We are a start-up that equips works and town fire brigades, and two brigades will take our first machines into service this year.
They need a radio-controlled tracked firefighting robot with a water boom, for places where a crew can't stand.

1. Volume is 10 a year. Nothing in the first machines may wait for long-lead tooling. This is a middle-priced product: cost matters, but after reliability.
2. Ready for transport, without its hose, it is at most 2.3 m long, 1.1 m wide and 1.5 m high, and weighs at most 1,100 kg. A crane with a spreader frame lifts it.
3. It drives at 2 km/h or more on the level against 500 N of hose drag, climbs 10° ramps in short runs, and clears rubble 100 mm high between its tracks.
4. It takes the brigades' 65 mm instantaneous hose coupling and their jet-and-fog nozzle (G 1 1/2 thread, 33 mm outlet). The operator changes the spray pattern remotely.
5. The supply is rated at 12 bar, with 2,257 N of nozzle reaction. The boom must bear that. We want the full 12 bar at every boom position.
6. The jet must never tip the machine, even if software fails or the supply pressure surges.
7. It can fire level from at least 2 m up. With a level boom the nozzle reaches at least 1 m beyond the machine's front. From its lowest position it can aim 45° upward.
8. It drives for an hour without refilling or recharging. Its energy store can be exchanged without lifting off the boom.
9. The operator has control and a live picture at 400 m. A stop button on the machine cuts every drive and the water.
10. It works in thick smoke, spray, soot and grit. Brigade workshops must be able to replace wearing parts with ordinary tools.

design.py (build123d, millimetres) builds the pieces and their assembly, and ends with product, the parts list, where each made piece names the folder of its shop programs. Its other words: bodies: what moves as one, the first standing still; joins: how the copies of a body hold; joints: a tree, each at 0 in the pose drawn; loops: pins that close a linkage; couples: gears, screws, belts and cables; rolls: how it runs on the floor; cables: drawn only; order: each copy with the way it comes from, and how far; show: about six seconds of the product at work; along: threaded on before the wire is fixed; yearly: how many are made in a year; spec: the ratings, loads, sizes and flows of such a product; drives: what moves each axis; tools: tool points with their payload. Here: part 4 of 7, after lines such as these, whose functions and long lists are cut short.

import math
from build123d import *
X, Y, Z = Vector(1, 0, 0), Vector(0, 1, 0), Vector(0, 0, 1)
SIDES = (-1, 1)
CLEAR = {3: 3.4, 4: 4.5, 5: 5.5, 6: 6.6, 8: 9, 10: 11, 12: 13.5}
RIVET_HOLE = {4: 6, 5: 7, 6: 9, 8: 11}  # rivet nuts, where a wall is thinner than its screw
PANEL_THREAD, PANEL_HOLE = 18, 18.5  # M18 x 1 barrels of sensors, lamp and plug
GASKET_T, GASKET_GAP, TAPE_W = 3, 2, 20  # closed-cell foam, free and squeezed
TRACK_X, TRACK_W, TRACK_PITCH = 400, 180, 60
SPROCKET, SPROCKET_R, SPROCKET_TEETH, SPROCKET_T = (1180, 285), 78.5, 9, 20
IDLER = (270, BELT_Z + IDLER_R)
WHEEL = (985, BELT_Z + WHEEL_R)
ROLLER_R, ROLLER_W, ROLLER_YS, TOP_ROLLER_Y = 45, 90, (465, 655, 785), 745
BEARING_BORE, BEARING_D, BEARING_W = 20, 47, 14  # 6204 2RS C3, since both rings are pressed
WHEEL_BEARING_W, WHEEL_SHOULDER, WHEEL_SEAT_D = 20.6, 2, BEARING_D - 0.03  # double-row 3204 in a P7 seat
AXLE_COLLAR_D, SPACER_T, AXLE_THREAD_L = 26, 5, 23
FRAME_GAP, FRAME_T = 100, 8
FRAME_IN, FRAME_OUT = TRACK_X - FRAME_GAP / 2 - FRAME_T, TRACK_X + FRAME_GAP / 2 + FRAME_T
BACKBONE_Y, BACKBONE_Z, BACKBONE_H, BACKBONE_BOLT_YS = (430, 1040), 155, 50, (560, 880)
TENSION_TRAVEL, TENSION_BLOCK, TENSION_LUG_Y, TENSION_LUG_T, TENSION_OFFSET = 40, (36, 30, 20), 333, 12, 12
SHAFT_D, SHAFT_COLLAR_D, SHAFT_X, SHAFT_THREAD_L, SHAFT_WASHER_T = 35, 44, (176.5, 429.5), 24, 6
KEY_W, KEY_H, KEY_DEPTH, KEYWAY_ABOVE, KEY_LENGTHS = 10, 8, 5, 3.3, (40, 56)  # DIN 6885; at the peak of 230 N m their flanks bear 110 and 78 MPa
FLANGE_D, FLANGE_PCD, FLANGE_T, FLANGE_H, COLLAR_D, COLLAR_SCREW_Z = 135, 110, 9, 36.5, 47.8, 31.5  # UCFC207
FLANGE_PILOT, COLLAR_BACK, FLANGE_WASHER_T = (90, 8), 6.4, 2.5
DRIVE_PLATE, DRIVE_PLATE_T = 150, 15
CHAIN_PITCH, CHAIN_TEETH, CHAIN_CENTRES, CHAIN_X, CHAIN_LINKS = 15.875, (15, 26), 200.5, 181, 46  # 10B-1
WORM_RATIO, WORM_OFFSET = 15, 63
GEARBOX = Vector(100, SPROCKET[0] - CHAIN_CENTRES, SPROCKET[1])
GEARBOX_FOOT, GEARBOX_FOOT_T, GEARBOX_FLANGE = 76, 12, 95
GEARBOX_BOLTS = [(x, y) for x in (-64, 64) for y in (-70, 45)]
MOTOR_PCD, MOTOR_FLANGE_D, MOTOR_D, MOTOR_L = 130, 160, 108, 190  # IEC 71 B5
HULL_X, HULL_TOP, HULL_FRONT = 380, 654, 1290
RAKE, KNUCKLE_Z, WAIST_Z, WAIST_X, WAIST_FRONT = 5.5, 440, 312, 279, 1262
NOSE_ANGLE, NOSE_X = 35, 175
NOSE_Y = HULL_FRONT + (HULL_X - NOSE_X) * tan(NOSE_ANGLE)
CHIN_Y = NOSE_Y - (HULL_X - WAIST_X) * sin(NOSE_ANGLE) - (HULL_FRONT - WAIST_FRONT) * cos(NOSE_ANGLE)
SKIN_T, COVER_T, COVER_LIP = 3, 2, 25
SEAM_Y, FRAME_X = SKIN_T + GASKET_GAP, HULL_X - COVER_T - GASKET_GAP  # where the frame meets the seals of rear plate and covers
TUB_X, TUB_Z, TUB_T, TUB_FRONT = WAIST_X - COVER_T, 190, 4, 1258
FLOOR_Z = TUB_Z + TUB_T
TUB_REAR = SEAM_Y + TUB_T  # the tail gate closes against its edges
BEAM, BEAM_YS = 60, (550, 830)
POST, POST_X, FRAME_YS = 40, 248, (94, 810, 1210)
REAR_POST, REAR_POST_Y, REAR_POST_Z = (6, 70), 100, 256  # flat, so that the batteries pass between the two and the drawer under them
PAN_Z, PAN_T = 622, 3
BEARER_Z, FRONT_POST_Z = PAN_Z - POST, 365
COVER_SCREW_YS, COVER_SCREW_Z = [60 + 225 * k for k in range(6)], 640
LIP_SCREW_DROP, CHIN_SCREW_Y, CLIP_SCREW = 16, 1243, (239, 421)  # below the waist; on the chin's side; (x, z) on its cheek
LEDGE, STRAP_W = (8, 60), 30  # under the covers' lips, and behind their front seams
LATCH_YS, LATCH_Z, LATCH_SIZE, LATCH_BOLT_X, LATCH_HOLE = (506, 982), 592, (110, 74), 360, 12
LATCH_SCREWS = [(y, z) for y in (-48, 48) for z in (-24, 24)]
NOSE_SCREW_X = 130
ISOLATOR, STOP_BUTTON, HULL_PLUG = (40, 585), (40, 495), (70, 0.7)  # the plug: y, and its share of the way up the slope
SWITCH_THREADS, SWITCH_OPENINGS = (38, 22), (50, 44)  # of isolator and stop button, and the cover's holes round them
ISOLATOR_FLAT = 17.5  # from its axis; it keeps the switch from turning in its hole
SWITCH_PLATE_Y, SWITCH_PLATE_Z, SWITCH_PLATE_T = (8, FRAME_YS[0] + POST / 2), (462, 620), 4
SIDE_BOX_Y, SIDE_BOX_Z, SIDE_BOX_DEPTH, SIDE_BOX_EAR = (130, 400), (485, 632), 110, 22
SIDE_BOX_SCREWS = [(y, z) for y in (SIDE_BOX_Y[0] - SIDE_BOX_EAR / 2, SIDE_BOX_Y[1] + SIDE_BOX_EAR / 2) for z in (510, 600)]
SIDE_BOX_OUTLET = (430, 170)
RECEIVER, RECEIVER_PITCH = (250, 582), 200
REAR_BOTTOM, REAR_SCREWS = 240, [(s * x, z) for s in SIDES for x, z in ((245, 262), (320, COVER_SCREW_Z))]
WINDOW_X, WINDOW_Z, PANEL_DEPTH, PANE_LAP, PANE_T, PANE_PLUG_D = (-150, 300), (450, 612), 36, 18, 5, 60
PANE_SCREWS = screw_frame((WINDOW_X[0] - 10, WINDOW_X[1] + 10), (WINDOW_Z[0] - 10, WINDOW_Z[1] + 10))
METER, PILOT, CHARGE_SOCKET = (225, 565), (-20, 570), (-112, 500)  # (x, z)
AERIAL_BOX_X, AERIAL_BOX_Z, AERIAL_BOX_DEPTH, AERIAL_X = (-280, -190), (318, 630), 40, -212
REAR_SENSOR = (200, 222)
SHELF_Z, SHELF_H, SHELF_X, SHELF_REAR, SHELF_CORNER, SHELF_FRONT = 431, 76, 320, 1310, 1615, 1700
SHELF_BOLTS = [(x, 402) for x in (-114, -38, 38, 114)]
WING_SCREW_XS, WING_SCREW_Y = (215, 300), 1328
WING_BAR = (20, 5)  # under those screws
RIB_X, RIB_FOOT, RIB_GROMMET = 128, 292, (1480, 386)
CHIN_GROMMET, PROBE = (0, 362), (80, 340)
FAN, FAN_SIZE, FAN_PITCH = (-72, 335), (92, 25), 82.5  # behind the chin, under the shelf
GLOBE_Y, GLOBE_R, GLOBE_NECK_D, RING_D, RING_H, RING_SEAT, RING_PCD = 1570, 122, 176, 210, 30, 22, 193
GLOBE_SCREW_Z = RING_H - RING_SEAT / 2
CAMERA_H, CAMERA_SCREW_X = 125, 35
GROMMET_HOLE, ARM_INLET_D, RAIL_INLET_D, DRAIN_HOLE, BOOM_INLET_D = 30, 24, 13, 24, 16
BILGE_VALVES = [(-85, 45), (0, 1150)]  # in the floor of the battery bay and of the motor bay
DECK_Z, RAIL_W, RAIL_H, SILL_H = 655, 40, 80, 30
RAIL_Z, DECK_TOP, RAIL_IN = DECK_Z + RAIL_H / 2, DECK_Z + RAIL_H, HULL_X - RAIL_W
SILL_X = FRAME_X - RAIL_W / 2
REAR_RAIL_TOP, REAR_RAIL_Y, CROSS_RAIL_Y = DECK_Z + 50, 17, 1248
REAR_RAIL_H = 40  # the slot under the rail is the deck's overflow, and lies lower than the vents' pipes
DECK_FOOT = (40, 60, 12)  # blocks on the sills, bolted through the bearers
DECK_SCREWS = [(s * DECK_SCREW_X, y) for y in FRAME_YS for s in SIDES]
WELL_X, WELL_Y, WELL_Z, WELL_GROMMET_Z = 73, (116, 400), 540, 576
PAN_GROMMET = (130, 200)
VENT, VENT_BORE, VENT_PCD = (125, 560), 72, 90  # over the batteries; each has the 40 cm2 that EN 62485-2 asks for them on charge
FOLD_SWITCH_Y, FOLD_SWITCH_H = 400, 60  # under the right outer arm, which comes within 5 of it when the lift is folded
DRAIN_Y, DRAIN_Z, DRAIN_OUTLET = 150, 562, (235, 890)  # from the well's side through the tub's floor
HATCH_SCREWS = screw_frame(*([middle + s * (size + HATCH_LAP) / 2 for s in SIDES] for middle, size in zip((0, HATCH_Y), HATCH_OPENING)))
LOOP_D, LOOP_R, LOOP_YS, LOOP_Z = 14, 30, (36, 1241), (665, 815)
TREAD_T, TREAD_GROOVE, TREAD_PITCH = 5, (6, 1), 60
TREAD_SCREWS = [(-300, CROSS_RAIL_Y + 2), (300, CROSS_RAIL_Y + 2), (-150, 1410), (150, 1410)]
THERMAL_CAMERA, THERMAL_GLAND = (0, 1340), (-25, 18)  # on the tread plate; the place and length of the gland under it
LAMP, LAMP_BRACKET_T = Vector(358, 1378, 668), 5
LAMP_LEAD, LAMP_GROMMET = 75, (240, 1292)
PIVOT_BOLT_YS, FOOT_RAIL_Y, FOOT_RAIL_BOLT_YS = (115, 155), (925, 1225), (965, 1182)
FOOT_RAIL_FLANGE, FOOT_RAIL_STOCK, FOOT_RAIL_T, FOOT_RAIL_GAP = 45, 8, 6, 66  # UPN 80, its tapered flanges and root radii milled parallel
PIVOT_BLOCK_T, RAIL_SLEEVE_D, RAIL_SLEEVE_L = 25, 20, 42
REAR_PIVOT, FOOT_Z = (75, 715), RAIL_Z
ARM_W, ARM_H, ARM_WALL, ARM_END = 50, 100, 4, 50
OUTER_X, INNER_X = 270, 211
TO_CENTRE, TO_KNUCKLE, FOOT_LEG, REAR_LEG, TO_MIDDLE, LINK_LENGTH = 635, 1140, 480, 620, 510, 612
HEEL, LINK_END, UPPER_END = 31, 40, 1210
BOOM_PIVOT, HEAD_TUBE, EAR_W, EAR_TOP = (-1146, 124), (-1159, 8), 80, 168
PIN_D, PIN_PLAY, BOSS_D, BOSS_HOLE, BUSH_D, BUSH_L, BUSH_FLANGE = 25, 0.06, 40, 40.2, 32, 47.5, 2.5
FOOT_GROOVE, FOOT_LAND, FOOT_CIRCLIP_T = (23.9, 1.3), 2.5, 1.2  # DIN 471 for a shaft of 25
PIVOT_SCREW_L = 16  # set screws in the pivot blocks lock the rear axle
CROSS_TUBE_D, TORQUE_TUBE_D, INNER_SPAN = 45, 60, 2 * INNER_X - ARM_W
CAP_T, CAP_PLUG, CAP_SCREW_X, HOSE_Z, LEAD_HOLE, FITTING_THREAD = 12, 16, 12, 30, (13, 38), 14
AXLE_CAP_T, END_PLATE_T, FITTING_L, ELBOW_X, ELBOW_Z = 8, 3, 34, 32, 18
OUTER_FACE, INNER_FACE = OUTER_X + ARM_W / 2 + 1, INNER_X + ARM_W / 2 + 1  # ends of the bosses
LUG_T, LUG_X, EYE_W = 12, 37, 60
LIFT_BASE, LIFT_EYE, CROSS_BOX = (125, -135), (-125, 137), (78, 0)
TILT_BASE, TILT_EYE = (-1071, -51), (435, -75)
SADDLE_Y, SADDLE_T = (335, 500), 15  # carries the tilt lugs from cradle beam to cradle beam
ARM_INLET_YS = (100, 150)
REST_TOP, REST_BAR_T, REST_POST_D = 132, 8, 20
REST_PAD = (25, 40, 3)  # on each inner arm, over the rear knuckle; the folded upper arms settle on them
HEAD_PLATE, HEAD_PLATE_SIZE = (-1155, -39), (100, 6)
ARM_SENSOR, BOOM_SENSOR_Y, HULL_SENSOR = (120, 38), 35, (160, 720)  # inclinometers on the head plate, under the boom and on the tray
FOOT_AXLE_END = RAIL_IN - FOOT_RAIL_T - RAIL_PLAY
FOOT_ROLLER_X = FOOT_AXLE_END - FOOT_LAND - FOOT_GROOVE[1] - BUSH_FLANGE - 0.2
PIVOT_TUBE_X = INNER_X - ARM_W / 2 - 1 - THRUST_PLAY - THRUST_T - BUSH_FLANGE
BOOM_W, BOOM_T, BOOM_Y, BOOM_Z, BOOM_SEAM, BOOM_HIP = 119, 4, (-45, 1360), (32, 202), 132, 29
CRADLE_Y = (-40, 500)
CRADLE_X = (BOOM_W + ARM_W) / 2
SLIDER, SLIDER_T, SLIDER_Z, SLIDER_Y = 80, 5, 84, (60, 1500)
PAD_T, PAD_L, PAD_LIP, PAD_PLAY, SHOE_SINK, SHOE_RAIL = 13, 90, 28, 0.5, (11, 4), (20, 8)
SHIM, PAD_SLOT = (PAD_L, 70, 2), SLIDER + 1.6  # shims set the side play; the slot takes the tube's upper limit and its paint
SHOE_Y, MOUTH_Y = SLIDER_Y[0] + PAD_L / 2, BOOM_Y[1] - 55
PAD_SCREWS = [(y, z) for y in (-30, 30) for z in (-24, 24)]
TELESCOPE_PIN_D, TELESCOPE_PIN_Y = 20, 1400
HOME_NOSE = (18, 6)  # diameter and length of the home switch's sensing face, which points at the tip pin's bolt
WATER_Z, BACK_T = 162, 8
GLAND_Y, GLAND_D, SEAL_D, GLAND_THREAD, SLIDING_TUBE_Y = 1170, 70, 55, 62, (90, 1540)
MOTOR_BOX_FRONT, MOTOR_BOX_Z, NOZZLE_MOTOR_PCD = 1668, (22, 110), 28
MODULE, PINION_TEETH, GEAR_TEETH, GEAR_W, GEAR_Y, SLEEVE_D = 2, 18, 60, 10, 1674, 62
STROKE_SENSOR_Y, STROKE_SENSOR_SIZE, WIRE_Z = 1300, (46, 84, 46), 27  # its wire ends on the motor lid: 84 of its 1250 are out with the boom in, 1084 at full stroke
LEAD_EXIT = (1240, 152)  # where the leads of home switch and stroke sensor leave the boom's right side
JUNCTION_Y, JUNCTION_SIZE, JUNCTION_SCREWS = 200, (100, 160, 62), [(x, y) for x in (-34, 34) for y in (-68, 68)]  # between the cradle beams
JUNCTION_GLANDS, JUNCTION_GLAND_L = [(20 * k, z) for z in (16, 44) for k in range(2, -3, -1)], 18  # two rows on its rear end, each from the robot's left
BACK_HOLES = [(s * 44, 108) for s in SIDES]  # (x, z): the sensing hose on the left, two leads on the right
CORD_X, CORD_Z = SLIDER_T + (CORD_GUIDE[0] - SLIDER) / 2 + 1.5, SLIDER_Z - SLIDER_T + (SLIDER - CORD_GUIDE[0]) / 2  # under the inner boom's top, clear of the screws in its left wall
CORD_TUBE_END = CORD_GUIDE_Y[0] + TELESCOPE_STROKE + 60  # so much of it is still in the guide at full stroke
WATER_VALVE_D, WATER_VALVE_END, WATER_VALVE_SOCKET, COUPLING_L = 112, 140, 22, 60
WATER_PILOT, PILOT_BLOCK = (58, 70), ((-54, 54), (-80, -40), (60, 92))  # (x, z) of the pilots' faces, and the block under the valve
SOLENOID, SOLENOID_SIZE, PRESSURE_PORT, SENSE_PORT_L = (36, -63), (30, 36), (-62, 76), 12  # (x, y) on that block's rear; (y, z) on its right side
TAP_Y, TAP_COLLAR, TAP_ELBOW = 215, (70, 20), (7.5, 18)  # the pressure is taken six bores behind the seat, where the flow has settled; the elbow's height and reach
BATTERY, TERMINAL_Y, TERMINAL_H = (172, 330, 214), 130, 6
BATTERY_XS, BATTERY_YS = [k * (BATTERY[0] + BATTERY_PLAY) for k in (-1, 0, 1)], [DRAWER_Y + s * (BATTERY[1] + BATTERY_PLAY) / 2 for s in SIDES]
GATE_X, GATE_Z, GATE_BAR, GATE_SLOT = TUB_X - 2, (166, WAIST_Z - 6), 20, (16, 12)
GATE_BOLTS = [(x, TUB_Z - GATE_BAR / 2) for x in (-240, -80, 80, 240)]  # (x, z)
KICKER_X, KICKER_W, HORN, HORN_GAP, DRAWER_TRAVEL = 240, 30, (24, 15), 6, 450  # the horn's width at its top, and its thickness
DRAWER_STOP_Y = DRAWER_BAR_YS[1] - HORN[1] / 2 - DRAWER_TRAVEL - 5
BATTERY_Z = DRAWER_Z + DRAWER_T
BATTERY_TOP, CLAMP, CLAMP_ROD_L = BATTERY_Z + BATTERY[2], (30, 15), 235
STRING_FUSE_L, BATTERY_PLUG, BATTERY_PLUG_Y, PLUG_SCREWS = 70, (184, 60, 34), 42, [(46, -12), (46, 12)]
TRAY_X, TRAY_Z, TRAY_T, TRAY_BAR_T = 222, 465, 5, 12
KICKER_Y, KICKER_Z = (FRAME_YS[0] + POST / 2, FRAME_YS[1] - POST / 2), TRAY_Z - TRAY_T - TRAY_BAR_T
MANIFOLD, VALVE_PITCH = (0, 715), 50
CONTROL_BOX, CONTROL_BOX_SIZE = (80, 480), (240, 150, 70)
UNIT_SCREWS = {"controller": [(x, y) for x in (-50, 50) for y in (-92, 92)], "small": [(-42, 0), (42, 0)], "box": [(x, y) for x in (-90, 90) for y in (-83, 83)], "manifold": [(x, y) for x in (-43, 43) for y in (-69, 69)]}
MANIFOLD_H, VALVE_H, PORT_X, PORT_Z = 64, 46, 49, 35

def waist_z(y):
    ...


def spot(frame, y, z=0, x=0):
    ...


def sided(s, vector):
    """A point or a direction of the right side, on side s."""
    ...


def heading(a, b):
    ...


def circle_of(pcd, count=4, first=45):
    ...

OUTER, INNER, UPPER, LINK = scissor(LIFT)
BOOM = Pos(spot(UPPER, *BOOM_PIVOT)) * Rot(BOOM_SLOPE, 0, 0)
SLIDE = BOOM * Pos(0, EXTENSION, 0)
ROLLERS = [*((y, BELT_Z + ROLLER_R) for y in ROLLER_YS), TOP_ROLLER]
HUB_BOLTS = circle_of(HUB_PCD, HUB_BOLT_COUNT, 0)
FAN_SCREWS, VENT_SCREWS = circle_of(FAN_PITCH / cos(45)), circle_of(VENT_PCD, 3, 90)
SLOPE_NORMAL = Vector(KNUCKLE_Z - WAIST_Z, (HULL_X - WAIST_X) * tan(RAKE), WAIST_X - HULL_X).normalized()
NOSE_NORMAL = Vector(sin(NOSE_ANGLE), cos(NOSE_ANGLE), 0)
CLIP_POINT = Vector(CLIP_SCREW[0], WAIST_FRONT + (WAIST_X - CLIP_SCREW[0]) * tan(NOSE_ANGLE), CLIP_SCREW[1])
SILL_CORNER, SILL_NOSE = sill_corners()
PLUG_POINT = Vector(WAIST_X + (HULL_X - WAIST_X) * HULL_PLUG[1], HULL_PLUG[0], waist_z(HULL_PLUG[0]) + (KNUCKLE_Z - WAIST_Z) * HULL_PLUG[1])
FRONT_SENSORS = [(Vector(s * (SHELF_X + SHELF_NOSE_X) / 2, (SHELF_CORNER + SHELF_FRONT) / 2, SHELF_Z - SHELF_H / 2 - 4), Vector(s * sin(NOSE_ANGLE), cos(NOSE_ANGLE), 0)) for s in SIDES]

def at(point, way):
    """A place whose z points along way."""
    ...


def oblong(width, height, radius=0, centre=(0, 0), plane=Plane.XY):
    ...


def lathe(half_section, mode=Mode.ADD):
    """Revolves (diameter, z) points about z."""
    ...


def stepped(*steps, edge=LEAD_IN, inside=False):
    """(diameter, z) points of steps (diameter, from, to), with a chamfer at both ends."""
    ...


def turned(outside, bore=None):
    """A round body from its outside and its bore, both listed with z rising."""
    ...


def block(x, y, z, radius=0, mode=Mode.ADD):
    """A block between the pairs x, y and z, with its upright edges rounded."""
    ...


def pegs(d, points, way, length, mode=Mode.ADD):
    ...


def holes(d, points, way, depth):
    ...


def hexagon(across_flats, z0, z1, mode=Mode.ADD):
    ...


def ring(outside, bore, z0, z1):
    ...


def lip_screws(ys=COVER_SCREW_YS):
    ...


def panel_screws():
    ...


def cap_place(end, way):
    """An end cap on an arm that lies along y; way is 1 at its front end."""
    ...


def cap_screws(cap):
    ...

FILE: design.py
# ---- Fittings on the skin; z points outward
def make_latch():
    """x points outward and z up."""
    # Paddle and sprung bolt are drawn as one with the housing
    with BuildPart() as latch:
        extrude(oblong(*LATCH_SIZE, 6, plane=Plane.YZ), 2)
        block((-28, 0), (-41, 41), (-14, 28))
        block((-16, 2), (-37, 37), (-11, 25), mode=Mode.SUBTRACT)
        extrude(oblong(48, 28, 3, (0, 11), Plane.YZ), -5)
        pegs(9, [(LATCH_BOLT_X - HULL_X, 0, 28)], Z, 14)
        holes(CLEAR[4], [(0, y, z) for y, z in LATCH_SCREWS], X, 2)
    return latch.part


def barrelled(head, depth, thread=PANEL_THREAD):
    with BuildPart() as unit:
        lathe([(0, -depth), (thread, -depth), (thread, 0), *head])
    return unit.part


def make_collision_sensor():
    return barrelled([(26, 0), (26, 4), (16, 4), (16, 2), (0, 2)], 36)


def make_temperature_probe():
    return barrelled([(24, 0), (24, 6), (6, 6), (6, 50), (0, 50)], 20)


def make_fold_switch():
    return barrelled([(26, 0), (26, 4), (PANEL_THREAD, 4), (PANEL_THREAD, FOLD_SWITCH_H), (0, FOLD_SWITCH_H)], 18)


def make_pilot_lamp():
    return barrelled([(22, 0), (22, 5), (14, 10), (0, 10)], 16)


def make_hull_plug():
    return barrelled([(28, 0), (28, 22), (24, 24), (24, 52), (14, 66), (0, 66)], 18)


def make_stop_button():
    return barrelled([(30, 0), (30, 12), (20, 12), (20, 18), (40, 18), (40, 24), (28, 30), (0, 30)], 40, SWITCH_THREADS[1])


def make_panel_nut(thread):
    with BuildPart() as nut:
        hexagon(thread + 6, 0, 4)
        holes(thread, [Z * 0], Z, 4)
    return nut.part


def make_isolator():
    with BuildPart() as switch:
        turned(stepped((SWITCH_THREADS[0], -30, 0), (46, 0, 3), (40, 3, 28), (18, 28, 44), edge=1))
        block((-5, 5), (-22, 22), (34, 44), 4)
        pegs(12, [(s * 10, 0, -30) for s in SIDES], -Z, 14)
        block((-SWITCH_THREADS[0], -ISOLATOR_FLAT), (-20, 20), (-30, 0), mode=Mode.SUBTRACT)
    return switch.part


def make_receiver():
    with BuildPart() as unit:
        extrude(oblong(90, RECEIVER_PITCH + 16, 4), 3)
        extrude(oblong(90, RECEIVER_PITCH - 18, 6), 98)
        pegs(12, [(-22, 10 - RECEIVER_PITCH / 2, 56)], -Y, 20)
        pegs(10, [(-14, -4 - RECEIVER_PITCH / 2, 56)], -X, 66)  # the aerial hangs plumb
        holes(CLEAR[4], [Y * s * RECEIVER_PITCH / 2 for s in SIDES], Z, 3)
    return unit.part


def make_aerial():
    return barrelled([(12, 0), (12, 8), (9, 10), (9, 22), (0, 22)], 10, 5)


def make_meter():
    with BuildPart() as meter:
        extrude(oblong(86, 20, 4), 2)
        extrude(oblong(60, 52, 3), 14)
        pegs(44, [Z * 0], -Z, 14)
        holes(CLEAR[4], [X * s * 37 for s in SIDES], Z, 2)
    return meter.part


def make_charging_socket():
    with BuildPart() as socket:
        extrude(oblong(40, 68, 6), 2)
        turned(stepped((29, -14, 0), (38, 0, 22), edge=1))
        holes(CLEAR[4], [Y * s * 28 for s in SIDES], Z, 2)
    return socket.part


def make_stroke_sensor():
    """Its wire runs under the boom to the motor lid."""
    width, length, height = STROKE_SENSOR_SIZE
    with BuildPart() as sensor:
        extrude(oblong(width, length, 4), height)
        pegs(14, [(0, -length / 2, height / 2)], -Y, 16)
        pegs(6, [(0, length / 2, BOOM_Z[0] - WIRE_Z)], Y, 6)
        holes(CLEAR[4], [Y * s * 20 for s in SIDES], Z, height)
    return sensor.part


def make_junction_box():
    """Its screws lie in wells outside the lid's seal. Lid and terminals are not drawn"""
    width, length, height = JUNCTION_SIZE
    with BuildPart() as box:
        extrude(oblong(width, length, 3), height)
        pegs(14, [(x, -length / 2, z) for x, z in JUNCTION_GLANDS], -Y, JUNCTION_GLAND_L)
        holes(CLEAR[5], JUNCTION_SCREWS, Z, 4)
        holes(13, [(x, y, 4) for x, y in JUNCTION_SCREWS], Z, height)
    return box.part


def make_home_switch():
    """On the two lower pad screws; its head senses the tip pin's bolt, without contact, when the boom is in."""
    with BuildPart() as switch:
        block((-32, 8), (-40, 40), (0, SKIN_T), 3)
        block((-32, 8), (-12, 50), (0, 40), 3)
        block((-40, 0), (50, 105), (0, 32), 3)
        pegs(HOME_NOSE[0], [(PAD_SCREWS[0][1], TELESCOPE_PIN_Y - MOUTH_Y, 0)], -Z, HOME_NOSE[1])
        holes(CLEAR[6], [Y * y for y, _ in PAD_SCREWS[::2]], Z, SKIN_T)
        holes(13, [Y * y + Z * SKIN_T for y, _ in PAD_SCREWS[::2]], Z, 40)
    return switch.part


def grommet(hole, panel):
    with BuildPart() as piece:
        turned(stepped((hole + min(2.5, hole / 12), -panel - 2, -panel), (hole, -panel, 0), (hole + 4, 0, 2), edge=0), stepped((hole - 6, -panel - 2, 2), edge=0))
    return piece.part


def make_grommet():
    return grommet(GROMMET_HOLE, SKIN_T)


def make_arm_grommet():
    return grommet(ARM_INLET_D, ARM_WALL)


def make_rail_grommet():
    return grommet(RAIL_INLET_D, 4)


def make_bilge_valve():
    """A duckbill: it lets water out of the tub and none in"""
    with BuildPart() as valve:
        add(grommet(DRAIN_HOLE, TUB_T))
        lathe([(DRAIN_HOLE - 6, 2), (DRAIN_HOLE - 2, 2), (5, 20), (1, 20)])
    return valve.part

def make_pane_plug():
    """Peeled out by its tab to reach the charging socket."""
    with BuildPart() as plug:
        add(grommet(PANE_PLUG_D, PANE_T))
        pegs(PANE_PLUG_D, [Z * 0], Z, 2)
        block((-10, 10), (-PANE_PLUG_D / 2, 3 - PANE_PLUG_D / 2), (0, 18), 1)
    return plug.part


# ---- Standard parts
HEXAGONS = {4: (7, 2.8, 3.2), 6: (10, 4, 5.2), 8: (13, 5.3, 6.8), 10: (16, 6.4, 8.4), 12: (18, 7.5, 10.8)}  # across flats, head, nut
BUTTONS = {3: (5.7, 1.65), 4: (7.6, 2.2), 5: (9.5, 2.75), 6: (10.5, 3.3), 8: (14, 4.4), 10: (17.5, 5.5)}
SOCKET_HEADS = {3: 5.5, 4: 7, 5: 8.5, 6: 10, 8: 13}
HEX_KEYS = {3: 2, 4: 2.5, 5: 3, 6: 4, 8: 5, 10: 6}


def make_fastener(name):
    standard, size = name.split()
    d, length = (*map(int, size[1:].split("x")), 0)[:2]
    with BuildPart() as piece:
        if length:
            pegs(d, [Z * 0], -Z, length)
        if standard == "ISO4017":
            hexagon(HEXAGONS[d][0], 0, HEXAGONS[d][1])
        elif standard == "ISO4032":
            hexagon(HEXAGONS[d][0], 0, HEXAGONS[d][2])
            holes(d, [Z * 0], Z, HEXAGONS[d][2])
        elif standard == "ISO4762":
            pegs(SOCKET_HEADS[d], [Z * 0], Z, d)
            hexagon(HEX_KEYS[d] + 1, d / 2, d, Mode.SUBTRACT)
        elif standard == "ISO7380":
            across, high = BUTTONS[d]
            turned([(across, 0), (across, 0.15 * high), (0.8 * across, 0.6 * high), (0.42 * across, high)])
            hexagon(HEX_KEYS[d], 0.35 * high, high, Mode.SUBTRACT)
        elif standard == "ISO10642":
            turned([(d, -0.62 * d), (2.24 * d, 0)])
            hexagon(HEX_KEYS[d], -0.44 * d, 0, Mode.SUBTRACT)
        elif standard == "ISO4026":
            hexagon(d / 2, -0.6 * d, 0, Mode.SUBTRACT)
    return piece.part


def make_rivet_nut(d, wall):
    """As set: flush with the face of its wall and bulged behind it."""
    hole, end = RIVET_HOLE[d], -wall - d - 3
    with BuildPart() as nut:
        turned(stepped((hole, end, -wall - 1.5), (hole + 1.6, -wall - 1.5, -wall), (hole, -wall, 0), edge=0), stepped((d, end, -wall - 2), (d + 0.4, -wall - 2, 0), edge=0))
    return nut.part


def make_bearing_inner(width=BEARING_W):
    return ring(28.6, BEARING_BORE, 0, width)


def make_bearing_outer(width=BEARING_W):
    return ring(BEARING_D, 28.8, 0, width)


def make_wide_washer():
    return ring(28, 10.5, 0, 2.5)


def make_washer():
    return ring(20, 10.5, 0, 2)


def make_flange_washer():
    return ring(24, 13, 0, FLANGE_WASHER_T)


# ---- Where the copies stand
def across(s, x, y=0, z=0):
    """A place on side s whose z points outboard."""
    return Pos(s * x, y, z) * Rot(0, 90 * s, 0)


def pair(frame, x, y=0, z=0):
    return [frame * across(s, x, y, z) for s in SIDES]


def flat(x):
    """For a plate drawn in (y, z)."""
    return Pos(x, 0, 0) * Plane.YZ.location


def upright(y):
    """For a plate drawn in (x, z); its own z points to the rear."""
    return Pos(0, y, 0) * Plane.XZ.location


def turned_over(s):
    return Rot(0, 90 - 90 * s, 0)


def aimed(a, b):
    """The places of a cylinder's barrel and rod between two pins."""
    return [Pos(point) * Rot(heading(a, b) - 90, 0, 0) for point in (a, b)]


def on_hubs(hubs, x):
    """Two places on each axle (side, y, z), x either way from the track's middle."""
    return [Pos(s * TRACK_X, 0, 0) * across(e, x, y, z) for s, y, z in hubs for e in SIDES]


def over(frames, points, z=0):
    return [frame * Pos(x, y, z) for frame in frames for x, y in points]


HERE, CROSSWISE, STANDING, LYING, DOWN, FORWARD = Location(), Rot(0, 0, 90), Rot(90, 0, 0), Rot(0, 90, 0), Rot(180, 0, 0), Rot(-90, 0, 0)
ROLLER_HUBS, IDLER_HUBS, WHEEL_HUBS = ([(s, y, z) for s in SIDES for y, z in hubs] for hubs in (ROLLERS, [IDLER], [WHEEL]))
PLATE_FACE = FRAME_GAP / 2 + FRAME_T
SHAFTS = pair(HERE, 0, *SPROCKET)
OUTPUTS = pair(HERE, *GEARBOX)
GEARBOXES = [Pos(s * GEARBOX.X, GEARBOX.Y, GEARBOX.Z) for s in SIDES]
MOTORS = [box * Pos(0, -WORM_OFFSET, GEARBOX_FLANGE) for box in GEARBOXES]
FLANGES = [shaft * Pos(0, 0, x) * DOWN for x in (FRAME_IN, TUB_X - TUB_T - DRIVE_PLATE_T) for shaft in SHAFTS]
COLLARS = [flange * Rot(0, 0, 90 + 90 * s) for flange, s in zip(FLANGES, SIDES * 2)]
SHAFT_ENDS = [shaft * end for end in (Pos(0, 0, SHAFT_X[1] + 0.5), Pos(0, 0, SHAFT_X[0] - 0.5) * DOWN) for shaft in SHAFTS]
TENSIONERS = [Pos(s * TRACK_X + e * (PLATE_FACE + TENSION_OFFSET), 0, IDLER[1]) * FORWARD * Rot(0, 0, 90 - 90 * e) for s in SIDES for e in SIDES]
LATCHES = [Pos(s * HULL_X, y, LATCH_Z) * Rot(0, 0, 90 - 90 * s) for s in SIDES for y in LATCH_YS]
CORNER_RAILS = [Pos(s * HULL_X, HULL_FRONT, RAIL_Z) * Rot(0, 0, s * (90 - NOSE_ANGLE)) * turned_over(s) * Pos(-RAIL_W / 2, 0, 0) for s in SIDES]
LAMPS = [Pos(s * LAMP.X, LAMP.Y, LAMP.Z) for s in SIDES]
CORNER_SILLS = [Pos(s * FRAME_X, SILL_CORNER[1], COVER_SCREW_Z) * Rot(0, 0, s * (90 - NOSE_ANGLE)) * turned_over(s) * Pos(-RAIL_W / 2, 0, 0) for s in SIDES]
LEFT_PLUG = at(sided(-1, PLUG_POINT), sided(-1, SLOPE_NORMAL))
CLIPS = [Location(Plane(sided(s, CLIP_POINT - NOSE_NORMAL * SKIN_T), x_dir=sided(s, Z.cross(NOSE_NORMAL)), z_dir=-sided(s, NOSE_NORMAL))) for s in SIDES]
PANEL = upright(SKIN_T + PANEL_DEPTH - COVER_T)
SENSORS = [at(point, way) for point, way in FRONT_SENSORS] + [upright(SEAM_Y) * Pos(s * REAR_SENSOR[0], REAR_SENSOR[1]) for s in SIDES]
PROBE_PLACE = at((PROBE[0], CHIN_Y, PROBE[1]), Y)
FAN_PLACE, FOLD_SWITCH = upright(CHIN_Y - SKIN_T) * Pos(*FAN), Pos(OUTER_X, FOLD_SWITCH_Y, PAN_Z + PAN_T)
VENTS = [Pos(s * VENT[0], VENT[1], PAN_Z + PAN_T) for s in SIDES]
CAMERA = Pos(0, GLOBE_Y, SHELF_Z)
THERMAL = Pos(*THERMAL_CAMERA, DECK_TOP + TREAD_T)
TRAY, CONTROL = Pos(0, 0, TRAY_Z), Pos(*CONTROL_BOX, TRAY_Z)
VALVES = [Pos(MANIFOLD[0], MANIFOLD[1] + k * VALVE_PITCH, TRAY_Z + MANIFOLD_H) for k in (-1, 0, 1)]
BUSHED = [*pair(OUTER, OUTER_FACE + 1), *pair(INNER, INNER_FACE), *pair(INNER, INNER_FACE, -REAR_LEG), *pair(UPPER, INNER_FACE), *pair(UPPER, INNER_FACE, -TO_MIDDLE)]
AXLES = [frame * Pos(0, y, 0) for frame, y in ((OUTER, TO_CENTRE), (OUTER, TO_KNUCKLE), (LINK, 0), (LINK, LINK_LENGTH))]
CYLINDER_PINS = [frame * Pos(0, *point) for frame, point in ((OUTER, LIFT_BASE), (INNER, LIFT_EYE), (UPPER, TILT_BASE), (BOOM, TILT_EYE))]
AXLE_CAPS = [cap for frames, x in ((AXLES, OUTER_FACE), ([BOOM], INNER_FACE), (CYLINDER_PINS, LUG_X + LUG_T / 2)) for frame in frames for cap in pair(frame, x)]
LIFT_RAM, TILT_RAM = (aimed(a.position, b.position) for a, b in (CYLINDER_PINS[:2], CYLINDER_PINS[2:]))
TELESCOPE_RAM = aimed(spot(BOOM, 0, SLIDER_Z), spot(SLIDE, TELESCOPE_PIN_Y, SLIDER_Z))
TELESCOPE_PINS = [BOOM * Pos(0, 0, SLIDER_Z), SLIDE * Pos(0, TELESCOPE_PIN_Y, SLIDER_Z)]
PIN_ENDS = [end for pin, width in zip(TELESCOPE_PINS, (BOOM_W, SLIDER)) for end in pair(pin, width / 2)]
GLAND, NOZZLE = BOOM * Pos(0, GLAND_Y, WATER_Z) * FORWARD, SLIDE * Pos(0, SLIDING_TUBE_Y[1], WATER_Z) * FORWARD
INLET = BOOM * Pos(0, BOOM_Y[0] - BACK_T, WATER_Z) * STANDING
COUPLING, PRESSURE_SENSOR = INLET * Pos(0, 0, WATER_VALVE_END), INLET * across(1, PILOT_BLOCK[0][1], *PRESSURE_PORT)
TAP = BOOM * Pos(0, TAP_Y, WATER_Z) * FORWARD
CORD = Pos(CORD_X, 0, CORD_Z) * FORWARD
JUNCTION = BOOM * Pos(0, JUNCTION_Y, BOOM_Z[0]) * Rot(0, 180, 0)
NOZZLE_MOTOR = SLIDE * Pos(0, MOTOR_BOX_FRONT - SKIN_T, SLIDER_Z) * FORWARD
GEARS = [SLIDE * Pos(0, y, z) * FORWARD for y, z in ((GEAR_Y - 1, SLIDER_Z), (GEAR_Y, WATER_Z))]
SHOES = [SLIDE * Pos(s * (SLIDER / 2 + SHIM[2]), SHOE_Y, SLIDER_Z) * Rot(0, 0, 90 - 90 * s) for s in SIDES]
STROKE_SENSOR = BOOM * Pos(0, STROKE_SENSOR_Y, BOOM_Z[0]) * Rot(0, 180, 0)
HOME_SWITCH = BOOM * across(1, BOOM_W / 2, MOUTH_Y, SLIDER_Z + PAD_SCREWS[0][1])
ANGLE_SENSORS = [TRAY * Pos(*HULL_SENSOR), UPPER * Pos(0, *HEAD_PLATE) * Pos(*ARM_SENSOR, HEAD_PLATE_SIZE[1] / 2), BOOM * Pos(0, BOOM_SENSOR_Y, BOOM_Z[0]) * Rot(0, 180, 0)]
POSTS = [[Pos(x, y + s * TERMINAL_Y, BATTERY_TOP + TERMINAL_H) for x in BATTERY_XS] for y in BATTERY_YS for s in SIDES]  # rows from the rear: plus, minus, plus, minus
STRING_FUSES = POSTS[0]
TERMINAL_BOLTS = over(STRING_FUSES, [(0, 0)], 3) + [post * Rot(0, 0, 180) for post in POSTS[1]] + POSTS[2] + POSTS[3]
DRAWER_PLUG = Pos(0, BATTERY_PLUG_Y, BATTERY_Z)


def arm_ends(*ends):
    return [frame * Pos(s * x, 0, 0) * cap_place(y, way) for frame, x, y, way in ends for s in SIDES]


END_CAPS = arm_ends((INNER, INNER_X, -REAR_LEG - ARM_END, -1), (LINK, OUTER_X, -ARM_END, -1), (BOOM, CRADLE_X, CRADLE_Y[0], -1))
HOSE_CAPS = arm_ends((OUTER, OUTER_X, TO_KNUCKLE + ARM_END, 1), (UPPER, INNER_X, ARM_END, 1), (UPPER, INNER_X, -UPPER_END, -1))
HOSE_PORTS = [(0, s * HOSE_Z) for s in SIDES]

places = {
    "Track": [flat(s * TRACK_X) for s in SIDES],
    "Inner track plate": [flat(s * (FRAME_IN + FRAME_T / 2)) for s in SIDES],
    "Outer track plate": [flat(s * (FRAME_OUT - FRAME_T / 2)) for s in SIDES],
    "Backbone": [Pos(s * TRACK_X, 0, BACKBONE_Z) * turned_over(s) for s in SIDES],
    "Backbone bolt": [across(s, FRAME_OUT, y, BACKBONE_Z) for s in SIDES for y in BACKBONE_BOLT_YS],
    "Roller": on_hubs(ROLLER_HUBS, 0)[1::2],
    "Idler hub": on_hubs(IDLER_HUBS, 0)[1::2],
    "Idler": on_hubs(IDLER_HUBS, 0)[1::2],
    "Roller axle": on_hubs(ROLLER_HUBS + IDLER_HUBS, 0)[1::2],
    "Wheel axle": on_hubs(WHEEL_HUBS, 0)[1::2],
    "Road wheel": on_hubs(WHEEL_HUBS, PLATE_FACE + SPACER_T - WHEEL_SHOULDER),
    "Wheel bearing inner": on_hubs(WHEEL_HUBS, PLATE_FACE + SPACER_T),
    "Wheel circlip": on_hubs(WHEEL_HUBS, PLATE_FACE + SPACER_T + WHEEL_BEARING_W),
    "Bearing inner": on_hubs(ROLLER_HUBS + IDLER_HUBS, ROLLER_W / 2 - BEARING_W),
    "Bearing shield": on_hubs(ROLLER_HUBS + IDLER_HUBS, ROLLER_W / 2),
    "Bearing spacer": on_hubs(WHEEL_HUBS, PLATE_FACE),
    "Wide washer": on_hubs(WHEEL_HUBS, PLATE_FACE + SPACER_T + WHEEL_BEARING_W) + PIN_ENDS,
    "Roller bolt": on_hubs(ROLLER_HUBS, PLATE_FACE),
    "Idler bolt": on_hubs(IDLER_HUBS, PLATE_FACE + TENSION_BLOCK[2]),
    "Tension block": [flat(s * TRACK_X + e * (PLATE_FACE + TENSION_BLOCK[2] / 2)) * Pos(*IDLER) for s in SIDES for e in SIDES],
    "Tension lug": over(TENSIONERS, [(0, 0)], TENSION_LUG_Y),
    "Tension screw": over(TENSIONERS, [(0, 0)], IDLER[0] + TENSION_BLOCK[0] / 2 + 80),
    "Tension nut": over(TENSIONERS, [(0, 0)], TENSION_LUG_Y + TENSION_LUG_T / 2),
    "Drive shaft": SHAFTS,
    "Sprocket": over(SHAFTS, [(0, 0)], TRACK_X),
    "Sprocket hub": over(SHAFTS, [(0, 0)], TRACK_X),
    "Sprocket bolt": over(SHAFTS, HUB_BOLTS, TRACK_X + SPROCKET_T / 2),
    "Sprocket key": over(SHAFTS, [(0, 0)], SHAFT_X[1] - KEY_LENGTHS[1]),
    "Chain wheel key": over(SHAFTS, [(0, 0)], SHAFT_X[0]),
    "Shaft washer": over(SHAFT_ENDS, [(0, 0)], SHAFT_WASHER_T / 2),
    "Shaft bolt": over(SHAFT_ENDS, [(0, 0)], SHAFT_WASHER_T),
    "Flange bearing": FLANGES,
    "Flange bearing ring": COLLARS,
    "Collar screw": [collar * across(1, (SHAFT_D - 0.02) / 2 + 6, 0, COLLAR_SCREW_Z) for collar in COLLARS],
    "Flange bolt": over(FLANGES[:2], circle_of(FLANGE_PCD), FLANGE_T),
    "Flange nut": [place * DOWN for place in over(FLANGES[:2], circle_of(FLANGE_PCD), -FRAME_T)],
    "Flange washer": over(FLANGES[2:], circle_of(FLANGE_PCD), FLANGE_T),
    "Flange screw": over(FLANGES[2:], circle_of(FLANGE_PCD), FLANGE_T + FLANGE_WASHER_T),
    "V-ring": over(SHAFTS, [(0, 0)], TUB_X),
    "Drive plate": over(SHAFTS, [(0, 0)], TUB_X - TUB_T - DRIVE_PLATE_T / 2),
    "Chain wheel": over(SHAFTS, [(0, 0)], CHAIN_X),
    "Chain pinion": over(OUTPUTS, [(0, 0)], CHAIN_X - GEARBOX.X),
    "Pinion screw": [output * across(-1, 24.5, 0, CHAIN_X - GEARBOX.X - 15) for output in OUTPUTS],
    "Chain": [flat(s * CHAIN_X) * Pos(*SPROCKET) for s in SIDES],
    "Gearbox": GEARBOXES,
    "Worm wheel": OUTPUTS,
    "Gearbox pad": over(GEARBOXES, [(0, 0)], (FLOOR_Z - GEARBOX.Z - GEARBOX_FOOT) / 2),
    "Gearbox washer": over(GEARBOXES, GEARBOX_BOLTS, GEARBOX_FOOT_T - GEARBOX_FOOT),
    "Gearbox bolt": over(GEARBOXES, GEARBOX_BOLTS, GEARBOX_FOOT_T - GEARBOX_FOOT + 2),
    "Motor stator": MOTORS,
    "Motor brake": over(MOTORS, [(0, 0)], MOTOR_L),
    "Motor screw": over(MOTORS, circle_of(MOTOR_PCD), 10),
    "Tub": [HERE],
    "Cross beam": [Pos(0, y, TUB_Z - BEAM / 2) * CROSSWISE for y in BEAM_YS],
    "Rear post": [Pos(s * (TUB_X - TUB_T - REAR_POST[0] / 2), REAR_POST_Y, (REAR_POST_Z + BEARER_Z) / 2) * STANDING for s in SIDES],
    "Post": [Pos(s * POST_X, FRAME_YS[1], (FLOOR_Z + BEARER_Z) / 2) * STANDING for s in SIDES],
    "Front post": [Pos(s * (TUB_X - TUB_T - POST / 2), FRAME_YS[2], (FRONT_POST_Z + BEARER_Z) / 2) * STANDING for s in SIDES],
    "Battery stop": [Pos(0, FRAME_YS[1], BATTERY_Z + 1.5 + POST / 2) * CROSSWISE],
    "Tray bar": [Pos(0, FRAME_YS[0], TRAY_Z - TRAY_T - TRAY_BAR_T / 2) * CROSSWISE],
    "Tray rail": [Pos(0, FRAME_YS[1], TRAY_Z - TRAY_T - POST / 2) * CROSSWISE],
    "Kicker": [Pos(s * KICKER_X, 0, KICKER_Z + TRAY_BAR_T / 2) for s in SIDES],
    "Drawer stop": [Pos(s * KICKER_X, DRAWER_STOP_Y, KICKER_Z + TRAY_BAR_T) for s in SIDES],
    "Gate bar": [Pos(0, TUB_REAR + GATE_BAR / 2, GATE_BOLTS[0][1]) * STANDING * CROSSWISE],
    "Hose eye": [flat(0)],
    "Bearer": [Pos(0, y, BEARER_Z + POST / 2) * CROSSWISE for y in FRAME_YS],
    "Cover screw": [across(s, HULL_X, y, COVER_SCREW_Z) for s in SIDES for y in COVER_SCREW_YS],
    "Lip screw": [across(s, WAIST_X, y, z) for s in SIDES for y, z in lip_screws()],
    "Chin screw": [across(s, TUB_X + SKIN_T, y, z) for s in SIDES for y, z in lip_screws([CHIN_SCREW_Y])],
    "Cover ledge": [Pos(s * (TUB_X + LEDGE[0] / 2), y, waist_z(y) - COVER_LIP) * Rot(RAKE, 0, 0) * Pos(0, 0, -LEDGE[0] / 2 - 0.3) for s in SIDES for y in LATCH_YS],
    "Loom clip": CLIPS,
    "Clip screw": [clip * Pos(0, 0, -SKIN_T) * DOWN for clip in CLIPS],
    "Clip nut": over(CLIPS, [(0, 0)], 2),
    "Wing bar": [Pos(0, 0, SHELF_Z - SKIN_T - WING_BAR[1] / 2) * turned_over(s) for s in SIDES],
    "Wing screw": [Pos(s * x, WING_SCREW_Y, SHELF_Z) for s in SIDES for x in WING_SCREW_XS],
    "Nose screw": [at((s * NOSE_SCREW_X, NOSE_Y, COVER_SCREW_Z), Y) for s in SIDES],
    "Latch": LATCHES,
    "Latch screw": [latch * across(1, 2, y, z) for latch in LATCHES for y, z in LATCH_SCREWS],
    "Shelf bolt": [at((x, CHIN_Y + SKIN_T, z), Y) for x, z in SHELF_BOLTS],
    "Shelf rib": [flat(s * RIB_X) for s in SIDES],
    "Globe ring": [CAMERA],
    "Ring screw": over([CAMERA * Pos(0, 0, -SKIN_T) * DOWN], circle_of(RING_PCD)),
    "Globe screw": [CAMERA * Rot(0, 0, 90 * k) * across(1, RING_D / 2, 0, GLOBE_SCREW_Z) for k in range(4)],
    "Globe": over([CAMERA], [(0, 0)], RING_H - RING_SEAT),
    "Camera head": over([CAMERA], [(0, 0)], CAMERA_H),
    "Camera screw": over([CAMERA * Pos(0, 0, -SKIN_T) * DOWN], [(s * CAMERA_SCREW_X, 0) for s in SIDES]),
    "Rear plate": [upright(SKIN_T / 2)],
    "Rear gasket": [upright(SKIN_T + GASKET_GAP / 2)],
    "Rear screw": over([upright(0)], REAR_SCREWS),
    "Pane gasket": [upright(-GASKET_GAP / 2)],
    "Pane": [upright(-GASKET_GAP - PANE_T / 2)],
    "Pane screw": over([upright(-GASKET_GAP - PANE_T)], PANE_SCREWS),
    "Pane plug": over([upright(-GASKET_GAP - PANE_T)], [CHARGE_SOCKET]),
    "Meter": over([PANEL], [METER]),
    "Pilot lamp": over([PANEL], [PILOT]),
    "Charging socket": over([PANEL], [CHARGE_SOCKET]),
    "Panel screw": over([PANEL], panel_screws(), 2),
    "Aerial": [Pos(AERIAL_X, -AERIAL_BOX_DEPTH / 2, AERIAL_BOX_Z[1])],
    "Side box screw": [across(-1, HULL_X + COVER_T, y, z) for y, z in SIDE_BOX_SCREWS],
    "Receiver": [across(-1, HULL_X, *RECEIVER)],
    "Switch plate": [flat(SWITCH_PLATE_T / 2 - FRAME_X)],
    "Switch gasket": [flat(-FRAME_X - GASKET_T / 2)],
    "Isolator": [across(-1, FRAME_X, *ISOLATOR)],
    "Isolator nut": [across(-1, FRAME_X - SWITCH_PLATE_T, *ISOLATOR) * DOWN],
    "Fitting screw": over([across(-1, HULL_X, *RECEIVER)], [(0, s * RECEIVER_PITCH / 2) for s in SIDES], 3),
    "Stop button": [across(-1, FRAME_X, *STOP_BUTTON)],
    "Button nut": [across(-1, FRAME_X - SWITCH_PLATE_T, *STOP_BUTTON) * DOWN],
    "Hull plug": [LEFT_PLUG],
    "Collision sensor": SENSORS,
    "Temperature probe": [PROBE_PLACE],
    "Fan": [FAN_PLACE],
    "Fan screw": [place * DOWN for place in over([FAN_PLACE], FAN_SCREWS, -SKIN_T)],
    "Fan nut": over([FAN_PLACE], FAN_SCREWS, FAN_SIZE[1]),
    "Vent": VENTS,
    "Vent screw": [place * DOWN for place in over(VENTS, VENT_SCREWS, -PAN_T)],
    "Fold switch": [FOLD_SWITCH],
    "Panel nut": [unit * Pos(0, 0, -t) * DOWN for unit, t in zip([*SENSORS, PROBE_PLACE, LEFT_PLUG, PANEL * Pos(*PILOT), FOLD_SWITCH], (SKIN_T, SKIN_T, TUB_T, TUB_T, SKIN_T, COVER_T, COVER_T, PAN_T))],
    "Grommet": [*(Pos(s * x, y, PAN_Z + PAN_T) for x, y in (PAN_GROMMET, LAMP_GROMMET) for s in SIDES), at((0, WELL_Y[1], WELL_GROMMET_Z), Y), at((CHIN_GROMMET[0], CHIN_Y, CHIN_GROMMET[1]), Y), upright(SKIN_T) * Pos(AERIAL_X, AERIAL_BOX_Z[1] - 70) * DOWN, *pair(HERE, RIB_X + SKIN_T / 2, *RIB_GROMMET)],
    "Box grommet": [Pos(-SIDE_BOX_OUTLET[0], SIDE_BOX_OUTLET[1], SIDE_BOX_Z[0]) * DOWN],
    "Drain grommet": [at((WELL_X - SKIN_T, DRAIN_Y, DRAIN_Z), -X)],
    "Floor grommet": [Pos(*DRAIN_OUTLET, TUB_Z) * DOWN],
    "Bilge valve": [Pos(x, y, TUB_Z) * DOWN for x, y in BILGE_VALVES],
    "Boom grommet": over([BOOM * upright(BOOM_Y[0] - BACK_T)], BACK_HOLES),
    "Arm grommet": [OUTER * across(s, OUTER_X - ARM_W / 2, y) * DOWN for s in SIDES for y in ARM_INLET_YS],
    "Rail grommet": [rail * across(s, RAIL_W / 2, LAMP_LEAD) for rail in CORNER_RAILS for s in SIDES],
    "Roof grommet": [BOOM * across(1, BOOM_W / 2, *LEAD_EXIT)],
    "Deck pan": [Pos(0, 0, PAN_Z + PAN_T / 2)],
    "Deck foot": over([HERE], DECK_SCREWS, PAN_Z + PAN_T + DECK_FOOT[2] / 2),
    "Deck screw": over([HERE], DECK_SCREWS, PAN_Z + PAN_T + DECK_FOOT[2]),
    "Deck nut": [place * DOWN for place in over([HERE], DECK_SCREWS, PAN_Z - RAIL_SLEEVE_L)],
    "Hatch gasket": [Pos(0, 0, PAN_Z + PAN_T + GASKET_GAP / 2)],
    "Hatch": [Pos(0, 0, PAN_Z + PAN_T + GASKET_GAP + PAN_T / 2)],
    "Hatch screw": over([HERE], HATCH_SCREWS, PAN_Z + PAN_T + GASKET_GAP + PAN_T),
    "Side sill": [Pos(s * SILL_X, SEAM_Y, COVER_SCREW_Z) * turned_over(s) for s in SIDES],
    "Corner sill": CORNER_SILLS,
    "Rear sill": [Pos(-FRAME_X, SEAM_Y + RAIL_W / 2, COVER_SCREW_Z) * Rot(0, 0, -90)],
    "Nose sill": [Pos(SILL_NOSE[0], SILL_NOSE[1] - RAIL_W / 2, COVER_SCREW_Z) * CROSSWISE],
    "Sill seal": [Pos(0, 0, COVER_SCREW_Z)],
    "Side rail": [Pos(s * (HULL_X - RAIL_W / 2), 0, RAIL_Z) * turned_over(s) for s in SIDES],
    "Corner rail": CORNER_RAILS,
    "Front rail": [Pos(NOSE_X, NOSE_Y - RAIL_W / 2, RAIL_Z) * CROSSWISE],
    "Cross rail": [Pos(0, CROSS_RAIL_Y, RAIL_Z) * CROSSWISE],
    "Rear rail": [Pos(0, REAR_RAIL_Y, REAR_RAIL_TOP - REAR_RAIL_H / 2) * CROSSWISE],
    "Rail cap": [upright(-END_PLATE_T / 2) * Pos(s * (HULL_X - RAIL_W / 2), RAIL_Z) for s in SIDES],
    "Hose guard": [Pos(0, REAR_RAIL_Y - RAIL_W / 2 - 3, REAR_RAIL_TOP + 3)],
    "Lifting loop": [Pos(s * (HULL_X + LOOP_D / 2), y, LOOP_Z[0]) for s in SIDES for y in LOOP_YS],
    "Tread plate": [Pos(0, 0, DECK_TOP + TREAD_T)],
    "Tread screw": over([HERE], TREAD_SCREWS, DECK_TOP + TREAD_T),
    "Thermal camera screw": over([THERMAL], UNIT_SCREWS["small"], 4),
    "Lamp bracket": [lamp * Pos(0, 0, -LAMP_BRACKET_T / 2) * turned_over(s) for lamp, s in zip(LAMPS, SIDES)],
    "Lamp": LAMPS,
    "Lamp bolt": [lamp * Pos(0, 0, -LAMP_BRACKET_T) * DOWN for lamp in LAMPS],
    "Pivot block": [flat(s * (RAIL_IN - PIVOT_BLOCK_T / 2)) for s in SIDES],
    "Rail sleeve": [across(s, RAIL_IN, y, RAIL_Z) for s in SIDES for y in PIVOT_BOLT_YS + FOOT_RAIL_BOLT_YS] + [place * DOWN for place in over([HERE], DECK_SCREWS, PAN_Z)],
    "Pivot bolt": [across(s, RAIL_IN + RAIL_SLEEVE_L, y, RAIL_Z) for s in SIDES for y in PIVOT_BOLT_YS],
    "Foot rail": [Pos(s * RAIL_IN, 0, RAIL_Z) * turned_over(-s) for s in SIDES],
    "Foot rail screw": [across(s, RAIL_IN - FOOT_RAIL_T, y, RAIL_Z) * DOWN for s in SIDES for y in FOOT_RAIL_BOLT_YS],
    "Foot rail nut": [across(s, RAIL_IN + RAIL_SLEEVE_L, y, RAIL_Z) for s in SIDES for y in FOOT_RAIL_BOLT_YS],
    "Outer arm": [OUTER * Pos(s * OUTER_X, 0, 0) * turned_over(s) for s in SIDES],
    "Inner arm": [INNER * Pos(s * INNER_X, 0, 0) for s in SIDES],
    "Rest pad": [INNER * Pos(s * INNER_X, -REAR_LEG, (ARM_H + REST_PAD[2]) / 2) for s in SIDES],
    "Upper arm": [UPPER * Pos(s * INNER_X, 0, 0) for s in SIDES],
    "Short link": [LINK * Pos(s * OUTER_X, 0, 0) for s in SIDES],
    "Cradle beam": [BOOM * Pos(s * CRADLE_X, 0, 0) for s in SIDES],
    "Ear": [UPPER * Pos(s * INNER_X, BOOM_PIVOT[0], 0) * STANDING for s in SIDES],

    "Ear lid": [UPPER * Pos(s * INNER_X, BOOM_PIVOT[0], EAR_TOP + END_PLATE_T / 2) for s in SIDES],
    "End plate": over(arm_ends((OUTER, OUTER_X, -HEEL, -1), (INNER, INNER_X, FOOT_LEG + HEEL, 1), (LINK, OUTER_X, LINK_LENGTH + LINK_END, 1), (BOOM, CRADLE_X, CRADLE_Y[1], 1)), [(0, 0)], END_PLATE_T / 2),
    "End cap": END_CAPS,
    "Hose cap": HOSE_CAPS,
    "Flush cap screw": [screw for cap in END_CAPS[:2] for screw in cap_screws(cap)],
    "End cap screw": [screw for cap in END_CAPS[2:] + HOSE_CAPS for screw in cap_screws(cap)],
    "Hose fitting": over(HOSE_CAPS[:4], HOSE_PORTS, CAP_T) + [place * DOWN for place in over(HOSE_CAPS, HOSE_PORTS, -CAP_PLUG)],
    "Hose elbow": [cap * Pos(0, e * HOSE_Z, CAP_T) * Rot(0, 0, 90 + 90 * s) for cap, s in zip(HOSE_CAPS[4:], SIDES) for e in SIDES],
    "Pivot spacer": pair(OUTER, 0),
    "Thrust washer": BUSHED + pair(BOOM, PIVOT_TUBE_X) + pair(INNER, INNER_FACE - BUSH_FLANGE, FOOT_LEG),
    "Foot circlip": pair(INNER, FOOT_AXLE_END - FOOT_LAND, FOOT_LEG),
    "Pivot screw": [Pos(s * (RAIL_IN - PIVOT_BLOCK_T / 2), REAR_PIVOT[0], REAR_PIVOT[1] + (PIN_D - PIN_PLAY) / 2 + PIVOT_SCREW_L) for s in SIDES],
    "Pin boss": [*(boss for frame in AXLES for boss in pair(frame, OUTER_X)), *pair(INNER, INNER_X, FOOT_LEG), *pair(UPPER, INNER_X, *BOOM_PIVOT)],
    "Bush boss": BUSHED,
    "Bush": BUSHED + pair(BOOM, PIVOT_TUBE_X) + pair(INNER, FOOT_ROLLER_X, FOOT_LEG),
    "Foot roller": pair(INNER, FOOT_ROLLER_X, FOOT_LEG),
    "Cross tube": [frame * Pos(0, y, 0) * LYING for frame, y in ((INNER, -REAR_LEG), (INNER, FOOT_LEG), (UPPER, 0), (UPPER, -TO_MIDDLE))],
    "Torque tube": [INNER * LYING, UPPER * Pos(0, *HEAD_TUBE) * LYING],
    "Rear tube": [OUTER * LYING],
    "Cross box": [INNER * Pos(0, *CROSS_BOX) * CROSSWISE],
    "Head rod": [UPPER * Pos(0, *HEAD_TUBE) * LYING],
    "Head plate": [UPPER * Pos(0, *HEAD_PLATE)],
    "Base lug": [OUTER * flat(s * LUG_X) for s in SIDES],
    "Lift lug": [INNER * flat(s * LUG_X) for s in SIDES],
    "Head lug": [UPPER * flat(s * LUG_X) for s in SIDES],
    "Tilt lug": [BOOM * flat(s * LUG_X) for s in SIDES],
    "Tilt saddle": [BOOM * Pos(0, 0, BOOM_Z[0] - SADDLE_T / 2)],
    "Scissor axle": [frame * LYING for frame in AXLES],
    "Boom axle": [BOOM * LYING],
    "Cylinder pin": [frame * LYING for frame in CYLINDER_PINS],
    "Rear axle": [OUTER * LYING],
    "Foot axle": [INNER * Pos(0, FOOT_LEG, 0) * LYING],
    "Axle cap": AXLE_CAPS,
    "Axle screw": over(AXLE_CAPS, [(0, 0)], AXLE_CAP_T),
    "Rest post": [UPPER * Pos(0, -TO_MIDDLE, CROSS_TUBE_D / 2)],
    "Rest bar": [UPPER * Pos(0, -TO_MIDDLE, REST_TOP - REST_BAR_T / 2)],
    "Shoe rail": [BOOM * Pos(s * (BOOM_W / 2 - BOOM_T - SHOE_RAIL[0] / 2), 0, BOOM_SEAM) for s in SIDES],
    "Back plate": [BOOM * upright(BOOM_Y[0] - BACK_T / 2)],
    "Cord tube": [BOOM * CORD],
    "Cord shoe": [BOOM * CORD * Pos(0, 0, CORD_TUBE_END)],
    "Cord guide": [SLIDE * CORD],
    "Junction box screw": over([JUNCTION], JUNCTION_SCREWS, 4),
    "Pivot tube": [BOOM * LYING],
    "Inner boom": [SLIDE * Pos(0, 0, SLIDER_Z)],
    "Shoe": SHOES,
    "Shoe screw": [shoe * across(1, PAD_T - SHOE_SINK[1], y, z) for shoe in SHOES for y, z in PAD_SCREWS],
    "Mouth pad": pair(BOOM, BOOM_W / 2 - BOOM_T - SHIM[2], MOUTH_Y, SLIDER_Z),
    "Pad shim": [frame * flat(s * x) * Pos(y, SLIDER_Z) for frame, x, y in ((SLIDE, (SLIDER + SHIM[2]) / 2, SHOE_Y), (BOOM, (BOOM_W - SHIM[2]) / 2 - BOOM_T, MOUTH_Y)) for s in SIDES],
    "Mouth plate": [BOOM * flat(-BOOM_W / 2 - 1.5) * Pos(MOUTH_Y, SLIDER_Z)],
    "Mouth plate screw": [BOOM * across(-1, BOOM_W / 2 + 3, MOUTH_Y + y, SLIDER_Z + z) for y, z in PAD_SCREWS] + [HOME_SWITCH * Pos(0, y, SKIN_T) for y, _ in PAD_SCREWS[::2]],
    "Pad screw": [BOOM * across(1, BOOM_W / 2, MOUTH_Y + y, SLIDER_Z + z) for y, z in PAD_SCREWS[1::2]],
    "Fixed tube": [BOOM * Pos(0, 0, WATER_Z) * FORWARD],
    "Sliding tube": [SLIDE * Pos(0, 0, WATER_Z) * FORWARD],
